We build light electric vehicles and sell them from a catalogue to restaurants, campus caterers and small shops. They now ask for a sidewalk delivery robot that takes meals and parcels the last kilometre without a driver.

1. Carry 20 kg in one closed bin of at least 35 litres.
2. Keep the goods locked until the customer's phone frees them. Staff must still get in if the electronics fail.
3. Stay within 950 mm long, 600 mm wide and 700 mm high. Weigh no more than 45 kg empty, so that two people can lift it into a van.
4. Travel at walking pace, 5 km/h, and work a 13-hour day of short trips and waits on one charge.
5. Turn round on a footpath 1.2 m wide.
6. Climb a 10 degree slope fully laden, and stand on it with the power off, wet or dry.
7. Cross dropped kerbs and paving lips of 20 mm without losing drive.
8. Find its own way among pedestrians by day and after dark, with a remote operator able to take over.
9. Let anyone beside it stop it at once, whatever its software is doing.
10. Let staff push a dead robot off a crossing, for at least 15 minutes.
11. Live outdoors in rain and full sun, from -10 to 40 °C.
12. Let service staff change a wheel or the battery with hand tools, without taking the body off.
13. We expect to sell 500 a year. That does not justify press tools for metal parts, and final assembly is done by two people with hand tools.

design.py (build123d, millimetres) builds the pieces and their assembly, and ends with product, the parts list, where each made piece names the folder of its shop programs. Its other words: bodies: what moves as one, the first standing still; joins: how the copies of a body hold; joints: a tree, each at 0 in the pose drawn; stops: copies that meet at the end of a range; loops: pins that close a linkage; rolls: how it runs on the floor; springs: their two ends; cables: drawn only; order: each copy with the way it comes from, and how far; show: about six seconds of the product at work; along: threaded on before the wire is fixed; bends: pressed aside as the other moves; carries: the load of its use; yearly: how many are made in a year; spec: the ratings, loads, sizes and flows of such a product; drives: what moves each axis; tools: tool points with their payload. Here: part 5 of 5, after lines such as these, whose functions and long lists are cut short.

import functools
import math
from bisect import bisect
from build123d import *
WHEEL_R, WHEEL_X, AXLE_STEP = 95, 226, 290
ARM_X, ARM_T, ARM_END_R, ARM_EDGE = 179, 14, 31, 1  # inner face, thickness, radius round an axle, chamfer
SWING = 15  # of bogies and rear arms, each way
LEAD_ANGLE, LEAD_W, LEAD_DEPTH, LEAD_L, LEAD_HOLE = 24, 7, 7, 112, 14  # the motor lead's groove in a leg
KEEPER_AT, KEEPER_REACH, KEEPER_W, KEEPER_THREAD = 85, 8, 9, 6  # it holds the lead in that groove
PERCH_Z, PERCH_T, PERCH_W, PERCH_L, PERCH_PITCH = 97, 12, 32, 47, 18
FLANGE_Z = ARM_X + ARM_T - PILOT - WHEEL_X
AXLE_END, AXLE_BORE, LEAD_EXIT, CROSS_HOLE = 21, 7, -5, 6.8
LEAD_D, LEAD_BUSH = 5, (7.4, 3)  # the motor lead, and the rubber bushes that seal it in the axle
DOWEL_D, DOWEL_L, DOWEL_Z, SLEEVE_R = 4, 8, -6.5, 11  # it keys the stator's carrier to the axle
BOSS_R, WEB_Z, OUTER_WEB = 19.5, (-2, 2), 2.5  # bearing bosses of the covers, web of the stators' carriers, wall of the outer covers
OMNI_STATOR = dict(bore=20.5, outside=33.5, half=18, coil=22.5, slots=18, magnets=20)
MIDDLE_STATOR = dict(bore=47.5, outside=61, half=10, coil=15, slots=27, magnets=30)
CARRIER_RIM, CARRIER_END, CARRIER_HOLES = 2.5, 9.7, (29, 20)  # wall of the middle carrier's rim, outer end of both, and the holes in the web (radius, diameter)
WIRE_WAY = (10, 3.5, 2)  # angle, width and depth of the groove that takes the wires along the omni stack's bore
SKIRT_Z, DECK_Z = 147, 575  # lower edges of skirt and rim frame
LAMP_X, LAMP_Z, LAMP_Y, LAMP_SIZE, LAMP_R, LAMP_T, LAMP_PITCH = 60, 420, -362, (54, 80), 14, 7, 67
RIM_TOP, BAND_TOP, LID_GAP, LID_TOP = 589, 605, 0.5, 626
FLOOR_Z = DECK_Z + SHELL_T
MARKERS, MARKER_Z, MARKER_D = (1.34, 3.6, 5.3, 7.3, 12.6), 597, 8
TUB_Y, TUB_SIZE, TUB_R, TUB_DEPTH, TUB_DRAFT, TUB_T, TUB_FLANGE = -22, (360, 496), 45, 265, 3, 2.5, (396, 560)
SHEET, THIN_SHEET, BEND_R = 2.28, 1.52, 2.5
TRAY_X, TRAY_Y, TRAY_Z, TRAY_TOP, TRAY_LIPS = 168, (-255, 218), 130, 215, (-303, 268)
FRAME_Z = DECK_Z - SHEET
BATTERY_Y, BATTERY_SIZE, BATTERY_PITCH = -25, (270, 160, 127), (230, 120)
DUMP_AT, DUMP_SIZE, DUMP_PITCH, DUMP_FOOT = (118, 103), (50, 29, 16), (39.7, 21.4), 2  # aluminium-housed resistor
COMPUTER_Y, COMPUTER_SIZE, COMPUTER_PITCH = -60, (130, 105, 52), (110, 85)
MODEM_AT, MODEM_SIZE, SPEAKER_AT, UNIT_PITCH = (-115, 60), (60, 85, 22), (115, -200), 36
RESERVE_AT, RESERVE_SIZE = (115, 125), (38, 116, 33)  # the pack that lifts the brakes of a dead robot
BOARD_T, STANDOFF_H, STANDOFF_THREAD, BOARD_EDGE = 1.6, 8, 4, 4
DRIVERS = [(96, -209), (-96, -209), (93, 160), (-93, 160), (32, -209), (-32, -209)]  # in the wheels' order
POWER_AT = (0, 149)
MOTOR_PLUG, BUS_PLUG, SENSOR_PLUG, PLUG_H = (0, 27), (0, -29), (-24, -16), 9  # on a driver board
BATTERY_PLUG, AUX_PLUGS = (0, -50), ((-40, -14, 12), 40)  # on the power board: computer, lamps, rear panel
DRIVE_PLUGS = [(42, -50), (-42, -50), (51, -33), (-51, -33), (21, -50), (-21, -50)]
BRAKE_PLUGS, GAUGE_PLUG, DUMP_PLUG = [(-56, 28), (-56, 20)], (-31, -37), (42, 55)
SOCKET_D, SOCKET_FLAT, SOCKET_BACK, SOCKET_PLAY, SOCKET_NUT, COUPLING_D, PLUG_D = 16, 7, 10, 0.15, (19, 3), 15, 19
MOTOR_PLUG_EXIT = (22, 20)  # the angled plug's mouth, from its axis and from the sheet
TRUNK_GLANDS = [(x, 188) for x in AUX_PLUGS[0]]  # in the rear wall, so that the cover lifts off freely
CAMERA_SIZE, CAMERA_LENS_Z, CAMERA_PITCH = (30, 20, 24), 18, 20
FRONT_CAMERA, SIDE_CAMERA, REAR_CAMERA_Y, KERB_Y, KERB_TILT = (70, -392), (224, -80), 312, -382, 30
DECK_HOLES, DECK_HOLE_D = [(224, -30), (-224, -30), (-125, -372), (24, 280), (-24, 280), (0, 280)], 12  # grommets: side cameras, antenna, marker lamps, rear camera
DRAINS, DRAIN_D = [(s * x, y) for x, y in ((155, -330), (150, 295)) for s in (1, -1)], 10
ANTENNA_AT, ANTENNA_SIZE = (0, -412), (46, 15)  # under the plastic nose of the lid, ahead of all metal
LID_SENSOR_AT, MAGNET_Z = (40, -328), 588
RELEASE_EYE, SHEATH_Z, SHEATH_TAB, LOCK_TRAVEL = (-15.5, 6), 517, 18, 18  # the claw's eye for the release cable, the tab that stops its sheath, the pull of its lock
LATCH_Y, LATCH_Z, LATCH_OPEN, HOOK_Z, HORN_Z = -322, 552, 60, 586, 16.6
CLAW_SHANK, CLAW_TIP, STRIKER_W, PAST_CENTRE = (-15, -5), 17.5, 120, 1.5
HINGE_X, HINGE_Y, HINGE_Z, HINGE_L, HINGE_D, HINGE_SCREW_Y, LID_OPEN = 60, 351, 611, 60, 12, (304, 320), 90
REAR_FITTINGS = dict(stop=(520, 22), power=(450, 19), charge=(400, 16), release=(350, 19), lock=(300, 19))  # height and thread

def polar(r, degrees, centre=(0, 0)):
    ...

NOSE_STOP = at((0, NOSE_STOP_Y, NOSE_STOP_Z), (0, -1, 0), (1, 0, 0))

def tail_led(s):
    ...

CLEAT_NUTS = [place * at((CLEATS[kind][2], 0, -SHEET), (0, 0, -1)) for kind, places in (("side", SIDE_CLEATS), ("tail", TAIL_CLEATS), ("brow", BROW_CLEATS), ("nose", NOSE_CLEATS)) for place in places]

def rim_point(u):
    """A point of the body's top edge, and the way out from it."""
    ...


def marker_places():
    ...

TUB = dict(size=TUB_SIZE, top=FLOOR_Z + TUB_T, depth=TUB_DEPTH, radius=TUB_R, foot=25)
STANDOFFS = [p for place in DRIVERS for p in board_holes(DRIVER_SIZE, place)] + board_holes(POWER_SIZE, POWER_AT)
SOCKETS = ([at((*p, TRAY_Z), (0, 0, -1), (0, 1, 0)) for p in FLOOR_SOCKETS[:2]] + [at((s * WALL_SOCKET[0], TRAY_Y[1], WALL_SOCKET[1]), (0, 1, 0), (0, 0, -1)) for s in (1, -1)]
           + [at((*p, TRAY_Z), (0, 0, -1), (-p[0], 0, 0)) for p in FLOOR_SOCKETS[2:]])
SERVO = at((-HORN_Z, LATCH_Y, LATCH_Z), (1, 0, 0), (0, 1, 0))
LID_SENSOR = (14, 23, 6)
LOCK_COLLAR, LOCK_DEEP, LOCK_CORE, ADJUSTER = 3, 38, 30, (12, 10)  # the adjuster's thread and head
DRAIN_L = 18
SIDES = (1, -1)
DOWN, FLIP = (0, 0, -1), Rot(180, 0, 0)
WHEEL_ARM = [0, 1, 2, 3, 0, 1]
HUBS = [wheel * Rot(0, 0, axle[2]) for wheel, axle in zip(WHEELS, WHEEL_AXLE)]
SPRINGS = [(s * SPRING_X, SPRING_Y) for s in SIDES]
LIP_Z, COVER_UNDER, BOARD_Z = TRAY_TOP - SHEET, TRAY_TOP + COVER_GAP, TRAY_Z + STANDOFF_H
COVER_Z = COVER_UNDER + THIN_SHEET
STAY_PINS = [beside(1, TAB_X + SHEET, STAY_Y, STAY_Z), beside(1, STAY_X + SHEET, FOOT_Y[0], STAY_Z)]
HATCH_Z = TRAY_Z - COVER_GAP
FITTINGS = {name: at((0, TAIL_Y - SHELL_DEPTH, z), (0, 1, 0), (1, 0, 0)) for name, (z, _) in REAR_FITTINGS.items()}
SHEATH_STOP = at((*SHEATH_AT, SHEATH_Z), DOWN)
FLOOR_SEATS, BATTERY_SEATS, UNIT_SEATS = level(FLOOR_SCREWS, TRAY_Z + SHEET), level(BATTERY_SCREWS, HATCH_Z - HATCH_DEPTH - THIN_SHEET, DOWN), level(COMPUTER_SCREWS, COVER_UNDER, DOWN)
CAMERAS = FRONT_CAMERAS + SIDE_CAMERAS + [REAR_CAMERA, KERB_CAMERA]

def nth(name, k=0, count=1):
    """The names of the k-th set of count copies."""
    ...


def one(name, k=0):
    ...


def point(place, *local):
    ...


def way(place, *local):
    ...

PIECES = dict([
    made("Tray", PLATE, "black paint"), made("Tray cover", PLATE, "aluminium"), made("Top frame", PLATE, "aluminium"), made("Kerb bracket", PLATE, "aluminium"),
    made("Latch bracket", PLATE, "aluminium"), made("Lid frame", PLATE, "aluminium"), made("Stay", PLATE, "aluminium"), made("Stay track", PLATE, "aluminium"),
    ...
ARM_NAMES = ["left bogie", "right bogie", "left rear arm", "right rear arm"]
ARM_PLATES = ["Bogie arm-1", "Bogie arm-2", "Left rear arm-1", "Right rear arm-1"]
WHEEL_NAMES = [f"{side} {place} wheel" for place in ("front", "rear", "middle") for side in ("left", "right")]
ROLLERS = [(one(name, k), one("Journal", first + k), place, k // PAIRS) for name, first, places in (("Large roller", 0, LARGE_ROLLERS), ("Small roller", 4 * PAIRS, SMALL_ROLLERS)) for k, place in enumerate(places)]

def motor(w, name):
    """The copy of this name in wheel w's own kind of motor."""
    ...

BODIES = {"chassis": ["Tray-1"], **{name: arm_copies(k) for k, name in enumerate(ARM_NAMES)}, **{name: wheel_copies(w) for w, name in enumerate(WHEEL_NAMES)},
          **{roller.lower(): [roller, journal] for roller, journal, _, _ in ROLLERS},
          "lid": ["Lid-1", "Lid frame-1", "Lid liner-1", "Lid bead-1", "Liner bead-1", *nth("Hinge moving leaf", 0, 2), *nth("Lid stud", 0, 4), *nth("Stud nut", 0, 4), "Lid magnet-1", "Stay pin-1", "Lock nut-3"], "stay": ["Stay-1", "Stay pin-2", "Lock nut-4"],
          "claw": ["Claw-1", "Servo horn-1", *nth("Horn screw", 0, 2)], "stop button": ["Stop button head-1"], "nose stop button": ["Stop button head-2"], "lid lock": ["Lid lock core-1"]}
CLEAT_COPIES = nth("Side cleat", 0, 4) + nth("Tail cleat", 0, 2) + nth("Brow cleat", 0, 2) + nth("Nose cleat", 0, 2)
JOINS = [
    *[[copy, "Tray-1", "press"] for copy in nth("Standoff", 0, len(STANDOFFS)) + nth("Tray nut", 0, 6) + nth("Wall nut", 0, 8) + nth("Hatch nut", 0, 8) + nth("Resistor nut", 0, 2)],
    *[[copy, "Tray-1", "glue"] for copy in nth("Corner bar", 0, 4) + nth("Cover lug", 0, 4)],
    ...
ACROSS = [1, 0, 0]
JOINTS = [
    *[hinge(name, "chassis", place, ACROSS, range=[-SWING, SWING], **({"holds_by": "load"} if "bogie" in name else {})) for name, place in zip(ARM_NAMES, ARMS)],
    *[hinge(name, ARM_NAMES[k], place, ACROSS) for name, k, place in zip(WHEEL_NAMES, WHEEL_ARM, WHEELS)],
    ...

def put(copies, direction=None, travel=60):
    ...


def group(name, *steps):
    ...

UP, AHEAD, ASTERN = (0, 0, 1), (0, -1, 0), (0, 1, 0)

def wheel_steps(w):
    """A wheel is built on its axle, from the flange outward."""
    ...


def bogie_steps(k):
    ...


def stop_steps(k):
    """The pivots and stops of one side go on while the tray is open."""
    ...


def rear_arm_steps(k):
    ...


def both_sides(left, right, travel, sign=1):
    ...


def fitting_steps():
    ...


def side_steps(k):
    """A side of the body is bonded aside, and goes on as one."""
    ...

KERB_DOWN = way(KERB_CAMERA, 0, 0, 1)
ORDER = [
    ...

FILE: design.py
    group("crossbar", put("Crossbar-1"), *both_sides("Plain bush-1", "Plain bush-2", 80), *both_sides("Flanged bush-1", "Flanged bush-2", 30)), put("@crossbar", DOWN, 60),
    put(nth("Crossbar seal", 0, 4), UP, 110), put(nth("Crossbar screw", 0, 4), UP, 110),
    put([*nth("Motor socket", 0, 2), *nth("Motor socket", 2, 2), "Vent-1"], DOWN, 20), put([*nth("Socket nut", 0, 2), *nth("Socket nut", 2, 2), "Gland nut-4"], UP, 20),

    put(nth("Motor socket", 1, 2) + nth("Gland", 0, 3), ASTERN, 20), put(nth("Socket nut", 1, 2) + nth("Gland nut", 0, 3), AHEAD, 20),
    put("Dump resistor-1", UP, 100), put(nth("Resistor screw", 0, 2), UP, 100),
    *[step for k, s in enumerate(SIDES) for step in (group(f"stop plate {k + 1}", put(one("Stop plate", k)), put(one("Stub O-ring", k), (s, 0, 0), 5)),
                                                     {"put": [f"@stop plate {k + 1}"], "path": [[-40 * s, 0, 0], [0, 0, 100]]})],
    put("Bogie member-1", UP, 100), *both_sides(nth("Member seal", 0, 4), nth("Member seal", 1, 4), 10), *both_sides(nth("Member screw", 0, 4), nth("Member screw", 1, 4), 30),
    *stop_steps(0), *stop_steps(1), put(nth("Shank screw", 0, 2), UP, 120),
    *[{"put": [one(name, k)], "path": [[-35 * s, 0, 0], [0, 0, 100]]} for name in ("Plate screw", "Stop washer", "Stop screw") for k, s in enumerate(SIDES)],
    put(nth("Buffer", 0, 2), DOWN, 40), put(nth("Lock nut", 0, 2), UP, 20),
    put([*nth("Driver board", 0, 6), "Power board-1"], UP, 110), put(nth("Board screw", 0, len(STANDOFFS)), UP, 100),
    group("cover", put("Tray cover-1"), put(["Computer-1", "Modem-1", "Speaker-1", "Reserve pack-1"], UP, 30),
          put(nth("Unit seal", 0, len(UNIT_SEATS)), DOWN, 10), put([*nth("Panel screw", 0, 4 + len(UNIT_SEATS))[4:], "Cover gasket-1"], DOWN, 20), put(nth("Cover spacer", 0, 10), DOWN, 20)),
    put("@cover", UP, 40), put(nth("Cover screw", 0, 10), UP, 30), put(nth("Post", 0, 4), UP, 40), put(nth("Post screw", 0, 4), DOWN, 40),
    *[step for k, (out, back) in enumerate(((AHEAD, ASTERN), (ASTERN, AHEAD))) for step in (put(one("Brace", k), out, 30), put(nth("Brace screw", k, 2), out, 40),
                                                                                            put(nth("Brace washer", k, 2), back, 15), put(nth("Brace nut", k, 2), back, 15))],
    *[group(f"side frame {k + 1}", put(one("Side frame", k)), put(nth("Bracket nut", k + 2, 2), DOWN, 4)) for k in range(2)],
    *both_sides("@side frame 1", "@side frame 2", 60), *both_sides(nth("Frame screw", 0, 2), nth("Frame screw", 1, 2), 30),
    group("kerb camera", put("Kerb bracket-1"), put(nth("Bracket nut", 0, 2), DOWN, 4), put("Camera-6", KERB_DOWN, 30), put(nth("Camera screw", 5, 2), [-v for v in KERB_DOWN], 20)),
    group("latch", put("Latch bracket-1"), put(nth("Bracket nut", 1, 2), DOWN, 4), put("Cable adjuster-1", DOWN, 20), put("Adjuster nut-1", UP, 15),
          put(["Servo case-1", "Servo horn-1"], ACROSS, 50), put(nth("Servo screw", 0, 4), ACROSS, 30),
          put(nth("Servo nut", 0, 4), (-1, 0, 0), 40), put("Claw-1", ACROSS, 20), put(nth("Horn screw", 0, 2), ACROSS, 20)),
    group("band", put("Light band-1"), *[put(one("Marker lamp", k), way(place, 0, 0, 1), 20) for k, place in enumerate(marker_places())]),
    group("deck", put("Top frame-1"), put(nth("Frame nut", 0, 11), DOWN, 10), put("Rim frame-1", UP, 30), put([*nth("Grommet", 0, len(DECK_HOLES)), *nth("Drain", 0, 4), "Antenna-1"], UP, 30), put("Lid sensor-1", DOWN, 10),
          {"put": ["@latch"], "path": [[0, -24, 0], [0, 0, -60]]}, put("@kerb camera", DOWN, 50), put(nth("Deck screw", 0, 4), UP, 30),
          put(nth("Camera", 0, 2), DOWN, 40), put(nth("Camera screw", 0, 4), UP, 30), put(["Camera-3", "Camera-4", "Camera-5"], UP, 40), put(nth("Camera screw", 1, 4) + nth("Camera screw", 4, 2), DOWN, 30),
          put("Rim rail-1", UP, 30), put("@band", UP, 50)),
    put("@deck", UP, 100), put(nth("Top screw", 0, 4) + nth("Frame screw", 1, 4), UP, 60),
    *[group(f"cleat {k + 1}", put(copy), put(one("Cleat nut", k), way(CLEAT_NUTS[k], 0, 0, 1), 4)) for k, copy in enumerate(CLEAT_COPIES)],
    group("face", put("Face band-1"), put(["Stop button body-2", "Stop button head-2"], AHEAD, 70), put("Stop button nut-2", ASTERN, 60)),
    group("nose", put("Mask-1"), put([f"@cleat {k}" for k in range(7, 11)], ASTERN, 260), put("Nose skirt-1", AHEAD, 300), put("@face", AHEAD, 150), put("Brow window-1", AHEAD, 150),
          put(nth("Lamp gasket", 0, 2), AHEAD, 120), put(nth("Lamp board", 0, 2), AHEAD, 120), put(nth("Headlight lens", 0, 2), AHEAD, 120), put(nth("Lamp screw", 0, 4), AHEAD, 120),
          *both_sides("Left brow-1", "Right brow-1", 120)),
    group("shelf", put("Tail shelf-1"), put(nth("Bracket nut", 4, 2), UP, 4)),
    group("tail", put("Rear panel-1"), *fitting_steps(), put(["@shelf", "@cleat 5", "@cleat 6"], AHEAD, 100), put("Tail skirt-1", ASTERN, 150)),
    put("@nose", AHEAD, 300), put("@tail", ASTERN, 150), *side_steps(0), *side_steps(1), put(nth("Cleat screw", 0, 8), UP, 60), put(nth("Lip screw", 0, 4), DOWN, 130),
    put("Cargo tub-1", UP, 320), put(nth("Tub screw", 0, 4), UP, 60), put("Lid seal-1", UP, 50),
    *[step for k in range(2) for step in bogie_steps(k) + rear_arm_steps(k)], *[step for w in range(6) for step in wheel_steps(w)],
    put(nth("Motor plug", 0, 2) + nth("Motor plug", 2, 2), DOWN, 30), put(nth("Motor plug", 1, 2), ASTERN, 30), put(nth("Hinge riser", 0, 2), UP, 50),
    group("lid frame", put("Lid frame-1"), put(nth("Lid stud", 0, 4), UP, 30), put("Liner bead-1", DOWN, 60), put("Lid liner-1", DOWN, 60), put("Lid magnet-1", AHEAD, 10),
          *[put([one("Hinge fixed leaf", k), one("Hinge moving leaf", k)], DOWN, 30) for k in range(2)], put(nth("Stud nut", 0, 4), DOWN, 20),
          put("Stay-1", ACROSS, 20), put("Stay track-1", ACROSS, 20), put(nth("Lock nut", 1, 2), DOWN, 40), put(nth("Stay pin", 0, 2), ACROSS, 30)),
    {"put": ["@lid frame"], "path": [[0, CLAW_TIP + 4, 0], [0, 0, 80]]}, put(nth("Deck screw", 0, 7)[4:] + nth("Hinge screw", 0, 4), UP, 60), put("Lid bead-1", UP, 60), put("Lid-1", UP, 60),
    group("battery", put("Battery hatch-1"), put("Bilge valve-1", UP, 70), put(["Battery-1", "Hatch gasket-1", *nth("Hatch spacer", 0, 8)], UP, 80),
          put(nth("Battery seal", 0, 4), DOWN, 10), put(nth("Battery screw", 0, 4), DOWN, 30)),
    put("@battery", DOWN, 140), put(nth("Hatch screw", 0, 8), DOWN, 30),
]


def lead(d, *stations):
    """A cable through stations (point, direction, body); without a direction it runs on smoothly, without a body it is on the chassis."""
    points = [Vector(station[0]) for station in stations]
    through = []
    for k, (_, *rest) in enumerate(stations):
        along = Vector(rest[0]) if rest and rest[0] else (points[k + 1] - points[k]).normalized() + (points[k] - points[k - 1]).normalized()
        through.append([rest[1] if len(rest) > 1 else "chassis", [round(v, 2) for v in points[k]], [round(v, 4) for v in along.normalized()]])
    return {"d": d, "finish": "black rubber", "through": through}


def plug(board_at, local):
    return board_at[0] + local[0], board_at[1] + local[1], BOARD_Z + BOARD_T + PLUG_H


def motor_leads(w):
    """From the stator, encoder and brake through the hollow axle, along the arm, and in a free loop to the plug; then from the socket to the boards."""
    s, body, hub = SIDES[w % 2], ARM_NAMES[WHEEL_ARM[w]], HUBS[w]
    on_hub = lambda p, direction: (point(hub, *p), way(hub, *direction), body)
    face, groove = ARM_X - WHEEL_X, ARM_X - WHEEL_X + LEAD_DEPTH / 2
    start = [on_hub((0, 0, LEAD_EXIT - 6), DOWN), on_hub((0, 0, FLANGE_Z), DOWN)]
    end = (point(SOCKETS[w], MOTOR_PLUG_EXIT[0], 0, MOTOR_PLUG_EXIT[1]), way(SOCKETS[w], -1, 0, 0))
    if w in (2, 3):
        rest = [on_hub((0, 0, face - 20), DOWN), ((s * 108, 292, 98),), ((s * 76, 262, 118),)]
    else:
        loop = [((s * 173.5, -170, 136),), ((s * 170, -153, 121),), ((s * 155, -150, 111),)] if w < 2 else [((s * 173.5, -119, 134),), ((s * 164, -133, 119),), ((s * 130, -140, 116),), ((s * 102, -190, 112), AHEAD)]
        rest = [on_hub((15.5, 0, FLANGE_Z - 15.5), ACROSS), on_hub((42, 0, groove), ACROSS), on_hub((KEEPER_AT + 5, 0, groove), ACROSS), on_hub((LEAD_L + 1, 0, face - 3), (1, 0, -0.3)), *loop]
    inside = [on_hub((0, 0, LEAD_EXIT - 6), UP), on_hub((6, 0, LEAD_EXIT), ACROSS), on_hub((SLEEVE_R, 0, LEAD_EXIT), ACROSS)]
    wire_way = polar(OMNI_STATOR["bore"] + WIRE_WAY[2] / 2, WIRE_WAY[0])
    coils = [on_hub((*wire_way, LEAD_EXIT - 6), DOWN), on_hub((*wire_way, -OMNI_STATOR["half"] - 2), DOWN)] if w < 4 else [
        on_hub((x, 0, -MIDDLE_STATOR["half"] - 2.5), ACROSS) for x in (40, MIDDLE_STATOR["bore"] + 2)]
    cores = [lead(1.8, *inside, *coils), lead(1, *inside, on_hub((16, 6, LEAD_EXIT), ASTERN), on_hub((6, SLEEVE_R + 4.2, LEAD_EXIT), (-1, 0, 0)))]
    (x, y, z), back = point(SOCKETS[w], 0, 0, -SOCKET_BACK), way(SOCKETS[w], 0, 0, -1)
    for d, socket, top in ((4, MOTOR_PLUG, 172), (3, SENSOR_PLUG, 180)):
        a, b, _ = plug(DRIVERS[w], socket)
        cores.append(lead(d, ((x, y, z), back), (((x + a) / 2, (y + b) / 2, top + (16 if w > 3 else 0)),), (plug(DRIVERS[w], socket), DOWN)))
    if w > 3:
        cores.append(lead(1.2, *inside, on_hub((CARRIER_HOLES[0] - 6, 0, LEAD_EXIT), ACROSS), on_hub((CARRIER_HOLES[0], 0, WEB_Z[1]), UP)))
        cores.append(lead(2.5, ((x, y, z), back), ((s * 143, -185, 196),), ((s * 143, -120, 200), ASTERN), ((s * 143, 70, 200), ASTERN), ((s * 60 - 35, 140 + 6 * s, 190),), (plug(POWER_AT, BRAKE_PLUGS[w - 4]), DOWN)))
    return [lead(LEAD_D, *start, *rest, end), *cores]


def bus_lead(w):
    start, end, top = plug(POWER_AT, DRIVE_PLUGS[w]), plug(DRIVERS[w], BUS_PLUG), TRAY_TOP - 6.5
    over = [(((start[0] + end[0]) / 2, (start[1] + end[1]) / 2, 174), (SIDES[w % 2], 0, 0))] if w in (2, 3) else [((start[0], 62, top), AHEAD), ((end[0], -200, top), AHEAD)]
    return lead(5, (start, UP), *over, (end, DOWN))


def branch(k):
    """Where a trunk ends above the tail shelf, and its leads part."""
    return (10 * (k - 1), TRAY_Y[1] + 61, TRAY_TOP + 10), UP


def trunk(k):
    """From one of the power board's rear plugs through its gland in the rear wall, and up behind the lip."""
    x, z = TRUNK_GLANDS[k]
    return [(plug(POWER_AT, (x, AUX_PLUGS[1])), UP), ((x, POWER_AT[1] + AUX_PLUGS[1], z - 21), UP), ((x, TRAY_Y[1] - 8, z), ASTERN), ((x, TRAY_Y[1] + 21, z), ASTERN), branch(k)]


def port(x, side):
    """The computer's sockets; a cable leaves them along y."""
    return (x, COMPUTER_Y + side * (COMPUTER_SIZE[1] / 2 + 5), COVER_Z + 15), (0, side, 0)


DRIP_Z = COVER_Z + 5  # the leads dip to this height before they rise to the computer's sockets


def camera_back(k):
    return point(CAMERAS[k], 0, CAMERA_SIZE[1] / 2, 12), way(CAMERAS[k], 0, -1, 0)


def marker_chain(s):
    """From lamp to lamp inside the light band."""
    tails = [(point(place, 0, 0, -12), Vector(way(place, 0, 0, 1))) for place in marker_places()[(1 - s) // 2::2]]
    inboard = lambda u: (tuple(rim_point(s * u)[0] - rim_point(s * u)[1] * 25 + Vector(0, 0, BAND_TOP + 2)),)
    hole = DECK_HOLES[3 + (1 - s) // 2]
    feed = lead(3, branch(1), ((s * 24, 286, 300), UP), ((s * 24, 286, 500), UP), ((*hole, DECK_Z - 10), UP), ((*hole, FLOOR_Z + 2), UP), ((s * 44, hole[1], MARKER_Z), (s, 0, 0)), ((s * 125, 285, MARKER_Z),), tails[-1])
    return [feed, *[lead(3, (a, -out_a), *[inboard(u0 + (u1 - u0) * k / 4) for k in (1, 2, 3)], (b, out_b)) for (a, out_a), (b, out_b), u0, u1 in zip(tails, tails[1:], MARKERS, MARKERS[1:])]]


def side_leads(s):
    k, lamp, (tx, ty, tz), hole = (1 - s) // 2, s * LAMP_X, tail_led(s), DECK_HOLES[(1 - s) // 2]
    return [lead(3, branch(1), ((s * 15, 240, 285), AHEAD), ((lamp, -240, 292), AHEAD), ((lamp, -286, 345), UP), ((lamp, -300, LAMP_Z - 14),), ((lamp, -345, LAMP_Z), AHEAD), ((lamp, LAMP_Y, LAMP_Z), AHEAD)),
            lead(3, branch(1), ((s * 50, 284, 275),), ((s * 150, 276, 300),), ((tx - s * 14, ty, tz), (s, 0, 0))),
            lead(3, port(36 * s, -1), ((s * 42, -165, DRIP_Z), AHEAD), ((s * 55, -250, 255),), ((s * 78, -287, 330), UP), ((s * 78, -287, 420 if s < 0 else 440), UP), ((s * 74, -328, 490),), ((s * 70, -350, 545),), camera_back(k)),
            lead(3, port(36 * s + 4, 1), ((s * 58, 11, DRIP_Z), (s, 0, 0)), ((s * 150, -14, 262),), ((s * 205, hole[1], 340),), ((*hole, 420), UP), ((*hole, FLOOR_Z + 2), UP), ((s * SIDE_CAMERA[0], SIDE_CAMERA[1] + CAMERA_SIZE[0] / 2, FLOOR_Z + 15), AHEAD)),
            lead(DRAIN_D, ((*DRAINS[k], FLOOR_Z - DRAIN_L), DOWN), ((s * 142, -318, 440), DOWN), ((s * 138, -313, 260), DOWN), ((s * 138, -313, TRAY_TOP - 8), DOWN)),
            lead(DRAIN_D, ((*DRAINS[k + 2], FLOOR_Z - DRAIN_L), DOWN), ((*DRAINS[k + 2], TRAY_TOP - 25), DOWN)),
            *marker_chain(s)]


def fitting_lead(name, deep, dx):
    z = REAR_FITTINGS[name][0]
    return lead(3.5, branch(2), ((36 + dx, 284, 275), UP), ((36 + dx, 284, z - 30), UP), ((16, 284 if name == "stop" else 288, z), (-1, 0, 0)), (point(FITTINGS[name], 0, 0, -deep), ASTERN))


def up_the_nose(d, socket, x, *rest):
    """From the computer forward, and up between the tub and the front brace."""
    return lead(d, port(socket, -1), ((socket, -165, DRIP_Z), AHEAD), ((x, -250, 255),), ((x, -287, 330), UP), ((x, -287, 490), UP), *rest)


# Rails: 36 V from the battery (40 A) to the power board and its 30 A fuse. There a DC relay (40 A, 100 V) feeds six bridges (middle 4 A rated and 10 A peak, omni 1.6 and 5 A, 30 A in all),
# once a transistor has charged them through a resistor; over 45 V a chopper loads them with the dump resistor. The drivers' logic has a switched 36 V line of its own (1 A).
# Converters give 12 V 3 A (computer, lamps, relay), 5 V 3 A (modem, cameras, lid sensor and speaker) and 5 V 3 A for the servo alone, these two by way of the computer.
# Each driver takes both 36 V lines, RUN and CAN by its bus lead. Its motor's plug carries the three phases, Hall sensors, encoder and thermistor, and on the middle wheels the brake.
# The first contacts of both stop buttons and the watchdog lie in series with the relay's coil and RUN: any of them opens the relay, and logic gates short all six windings, whatever their controllers do.
# The buttons' second contacts and the watchdog's transistor lie in series with both brakes (36 V, 1.1 A to lift, fused at 3 A), which take nothing from the motors' bus.
# The two braked tyres hold 10 degrees dry and 7.5 wet. A dead robot that slides wakes its drivers from its own motors, and they short the windings from about 0.9 m/s.
# The key switch turns the robot off and lifts the brakes from the reserve pack (half an hour), past battery and fuses, so that it can be pushed.
# The power switch enables the converters. The battery reports its charge over CAN.
# The charging socket reaches the battery through a diode and an 8 A fuse, and is dead without a charger. Head, tail and marker lamps have an output each. There is no fan.
BATTERY_LEADS = (BATTERY_Y + BATTERY_SIZE[1] / 2 + 6, HATCH_Z + 45)
CABLES = [
    *[cable for w in range(6) for cable in motor_leads(w) + [bus_lead(w)]], *side_leads(1), *side_leads(-1),
    # The battery's two leads are long enough for it to be lowered and unplugged.
    lead(7, ((12, *BATTERY_LEADS), ASTERN), ((36, 82, 176), ACROSS), ((80, 82, 176), ACROSS), ((102, 104, 178), ASTERN), ((80, 128, 182), (-1, 0, 0)), ((22, 112, 180),), (plug(POWER_AT, BATTERY_PLUG), DOWN)),
    lead(3, ((-15, *BATTERY_LEADS), ASTERN), ((-34, 76, 174), (-1, 0, 0)), ((-95, 76, 174), (-1, 0, 0)), ((-112, 92, 174), ASTERN), ((-95, 108, 174), ACROSS), (plug(POWER_AT, GAUGE_PLUG), DOWN)),
    lead(3, (plug(POWER_AT, DUMP_PLUG), UP), ((55, 175, 170),), ((68, 115, 162),), ((DUMP_AT[0] - DUMP_SIZE[0] / 2 - 10, DUMP_AT[1], TRAY_Z + SHEET + DUMP_SIZE[2] / 2), ACROSS)),
    lead(6, *trunk(1)), lead(6, *trunk(2)), lead(6, *trunk(0), ((-14, 252, 255), AHEAD), ((-34, 90, DRIP_Z), AHEAD), (port(-38, 1)[0], AHEAD)),
    lead(3, port(-3, 1), ((-40, MODEM_AT[1], COVER_Z + 14),), ((MODEM_AT[0] + MODEM_SIZE[0] / 2, MODEM_AT[1], COVER_Z + 8), (-1, 0, 0))),
    lead(3, port(3, 1), ((6, 60, DRIP_Z), ASTERN), ((0, 235, 300),), ((0, 244, 440), UP), ((*DECK_HOLES[-1], DECK_Z - 15), UP), ((*DECK_HOLES[-1], FLOOR_Z), UP), (camera_back(4)[0], ASTERN)),
    up_the_nose(3, 3, 22, ((22, -335, 530),), ((12, -362, 558),), camera_back(5)),
    up_the_nose(2.5, -3, -50, ((-62, LATCH_Y + 4, LATCH_Z - 20),), ((-HORN_Z - 26.7, LATCH_Y, LATCH_Z), ACROSS)),
    up_the_nose(2, 6, 32, ((LID_SENSOR_AT[0], LID_SENSOR_AT[1] + LID_SENSOR[1] / 2, FRAME_Z - LID_SENSOR[2] / 2), AHEAD)),
    lead(3, ((MODEM_AT[0], MODEM_AT[1] - MODEM_SIZE[1] / 2 - 9, COVER_Z + 14), AHEAD), ((-120, -60, DRIP_Z), AHEAD), ((-126, -260, 260),), ((-126, -290, 440), UP), ((*DECK_HOLES[2], DECK_Z - 12), UP),
         ((*DECK_HOLES[2], FLOOR_Z + 2), UP), ((-105, -390, FLOOR_Z + 14),), ((ANTENNA_AT[0] - ANTENNA_SIZE[0] / 2, ANTENNA_AT[1], FLOOR_Z + 5), ACROSS)),
    lead(2, port(40, -1), ((55, -185, COVER_Z + 8),), ((SPEAKER_AT[0] - 28, SPEAKER_AT[1], COVER_Z + 8), ACROSS)),
    fitting_lead("stop", 47, 12), fitting_lead("power", 35, 8), fitting_lead("charge", 22, 4), fitting_lead("release", 35, 0),
    # The front stop button's lead runs under the tub, and passes behind the front brace.
    lead(3.5, branch(2), ((26, 232, 302), AHEAD), ((44, -225, 302), AHEAD), ((44, -287, 360), UP), ((42, -289, 415), UP), ((20, -295, 444), (-1, -0.2, 0)), (point(NOSE_STOP, 0, 0, -47), AHEAD)),
    lead(3.5, ((RESERVE_AT[0], RESERVE_AT[1] + RESERVE_SIZE[1] / 2, COVER_Z + 16), ASTERN), ((72, 228, 262),), ((30, 284, 310), UP), (point(FITTINGS["release"], 0, -4, -35), ASTERN)),
    # The release cable's sheath runs from its lock under the tub to the latch; the bare end goes slack when the servo turns the claw.
    lead(5, (point(FITTINGS["lock"], 0, 0, -LOCK_DEEP), AHEAD), ((-26, 232, 302),), ((-26, -225, 302), AHEAD), ((-12, -287, 360), UP), ((-8, -287, 420), UP), (point(SHEATH_STOP, 0, 0, ADJUSTER[1]), UP)),
    lead(1.5, (point(SHEATH_STOP, 0, 0, -ADJUSTER[0]), UP), (point(SERVO, *RELEASE_EYE, HORN_Z + SHEET + 1), UP, "claw")),
]

product = {
    "name": "Six-wheeled sidewalk delivery robot",
    "yearly": 500,
    "pieces": PIECES,
    "bodies": BODIES,
    "joins": JOINS,
    "joints": JOINTS,
    "stops": [{"joint": name, "at": s * SWING, "between": [ARM_PLATES[k], one("Stop sleeve", k)]} for k, name in enumerate(ARM_NAMES) for s in SIDES]
    + [{"joint": "lid", "at": LID_OPEN, "between": ["Stay pin-2", "Stay track-1"]}],
    "loops": [{"between": ["chassis", "stay"], "type": "slot", "at": point(STAY_PINS[1], 0, 0, 0), "axis": ACROSS, "along": list(ASTERN)}],
    "springs": [{"copy": one("Spring", k), "from": [ARM_NAMES[k + 2], [*p, PERCH_Z + PERCH_T]], "to": ["chassis", [*p, LIP_Z]]} for k, p in enumerate(SPRINGS)],
    "bends": [[copy, one(name, k + 2)] for k in range(2) for copy in nth("Stop cushion", k, 2) for name in ("Stop sleeve", "Stop pin")],
    "rolls": {"along": list(AHEAD), "wheels": [[WHEEL_NAMES[w], *[roller for roller, _, _, wheel in ROLLERS if wheel == w]] for w in range(4)] + [[WHEEL_NAMES[k + 4], one("Tyre", k)] for k in range(2)]},
    "drives": [*[{"joint": name, "by": [motor(w, "stator"), motor(w, "magnet ring")], "rated": 2 if w < 4 else 5, "peak": 6 if w < 4 else 12, "speed": 1080, "brake": w > 3} for w, name in enumerate(WHEEL_NAMES)],
               {"joint": "claw", "by": ["Servo case-1", "Servo horn-1"], "rated": 0.65, "peak": 2, "speed": 300}],
    "tools": [{"on": "Cargo tub-1", "at": [0, TUB_Y, TUB["top"] - TUB_DEPTH + TUB_T], "payload_kg": 20}],
    "carries": [{"on": ["Cargo tub-1"], "newtons": 200}],
    "cables": CABLES,
    "order": ORDER,
    "show": [{"move": {"roll": 400}, "seconds": 1.8}, {"light": True, "seconds": 0.3}, {"move": {"claw": LATCH_OPEN}, "seconds": 0.4}, {"move": {"lid": LID_OPEN}, "seconds": 1.1},
             {"move": {"lid": 0}, "seconds": 1}, {"move": {"claw": 0}, "seconds": 0.3}, {"move": {"roll": 0}, "seconds": 1.3}],
    "spec": {"size": [830, 510, 620], "grams": 43000, "volts": 36, "watts": 58, "run_hours": 13},
}
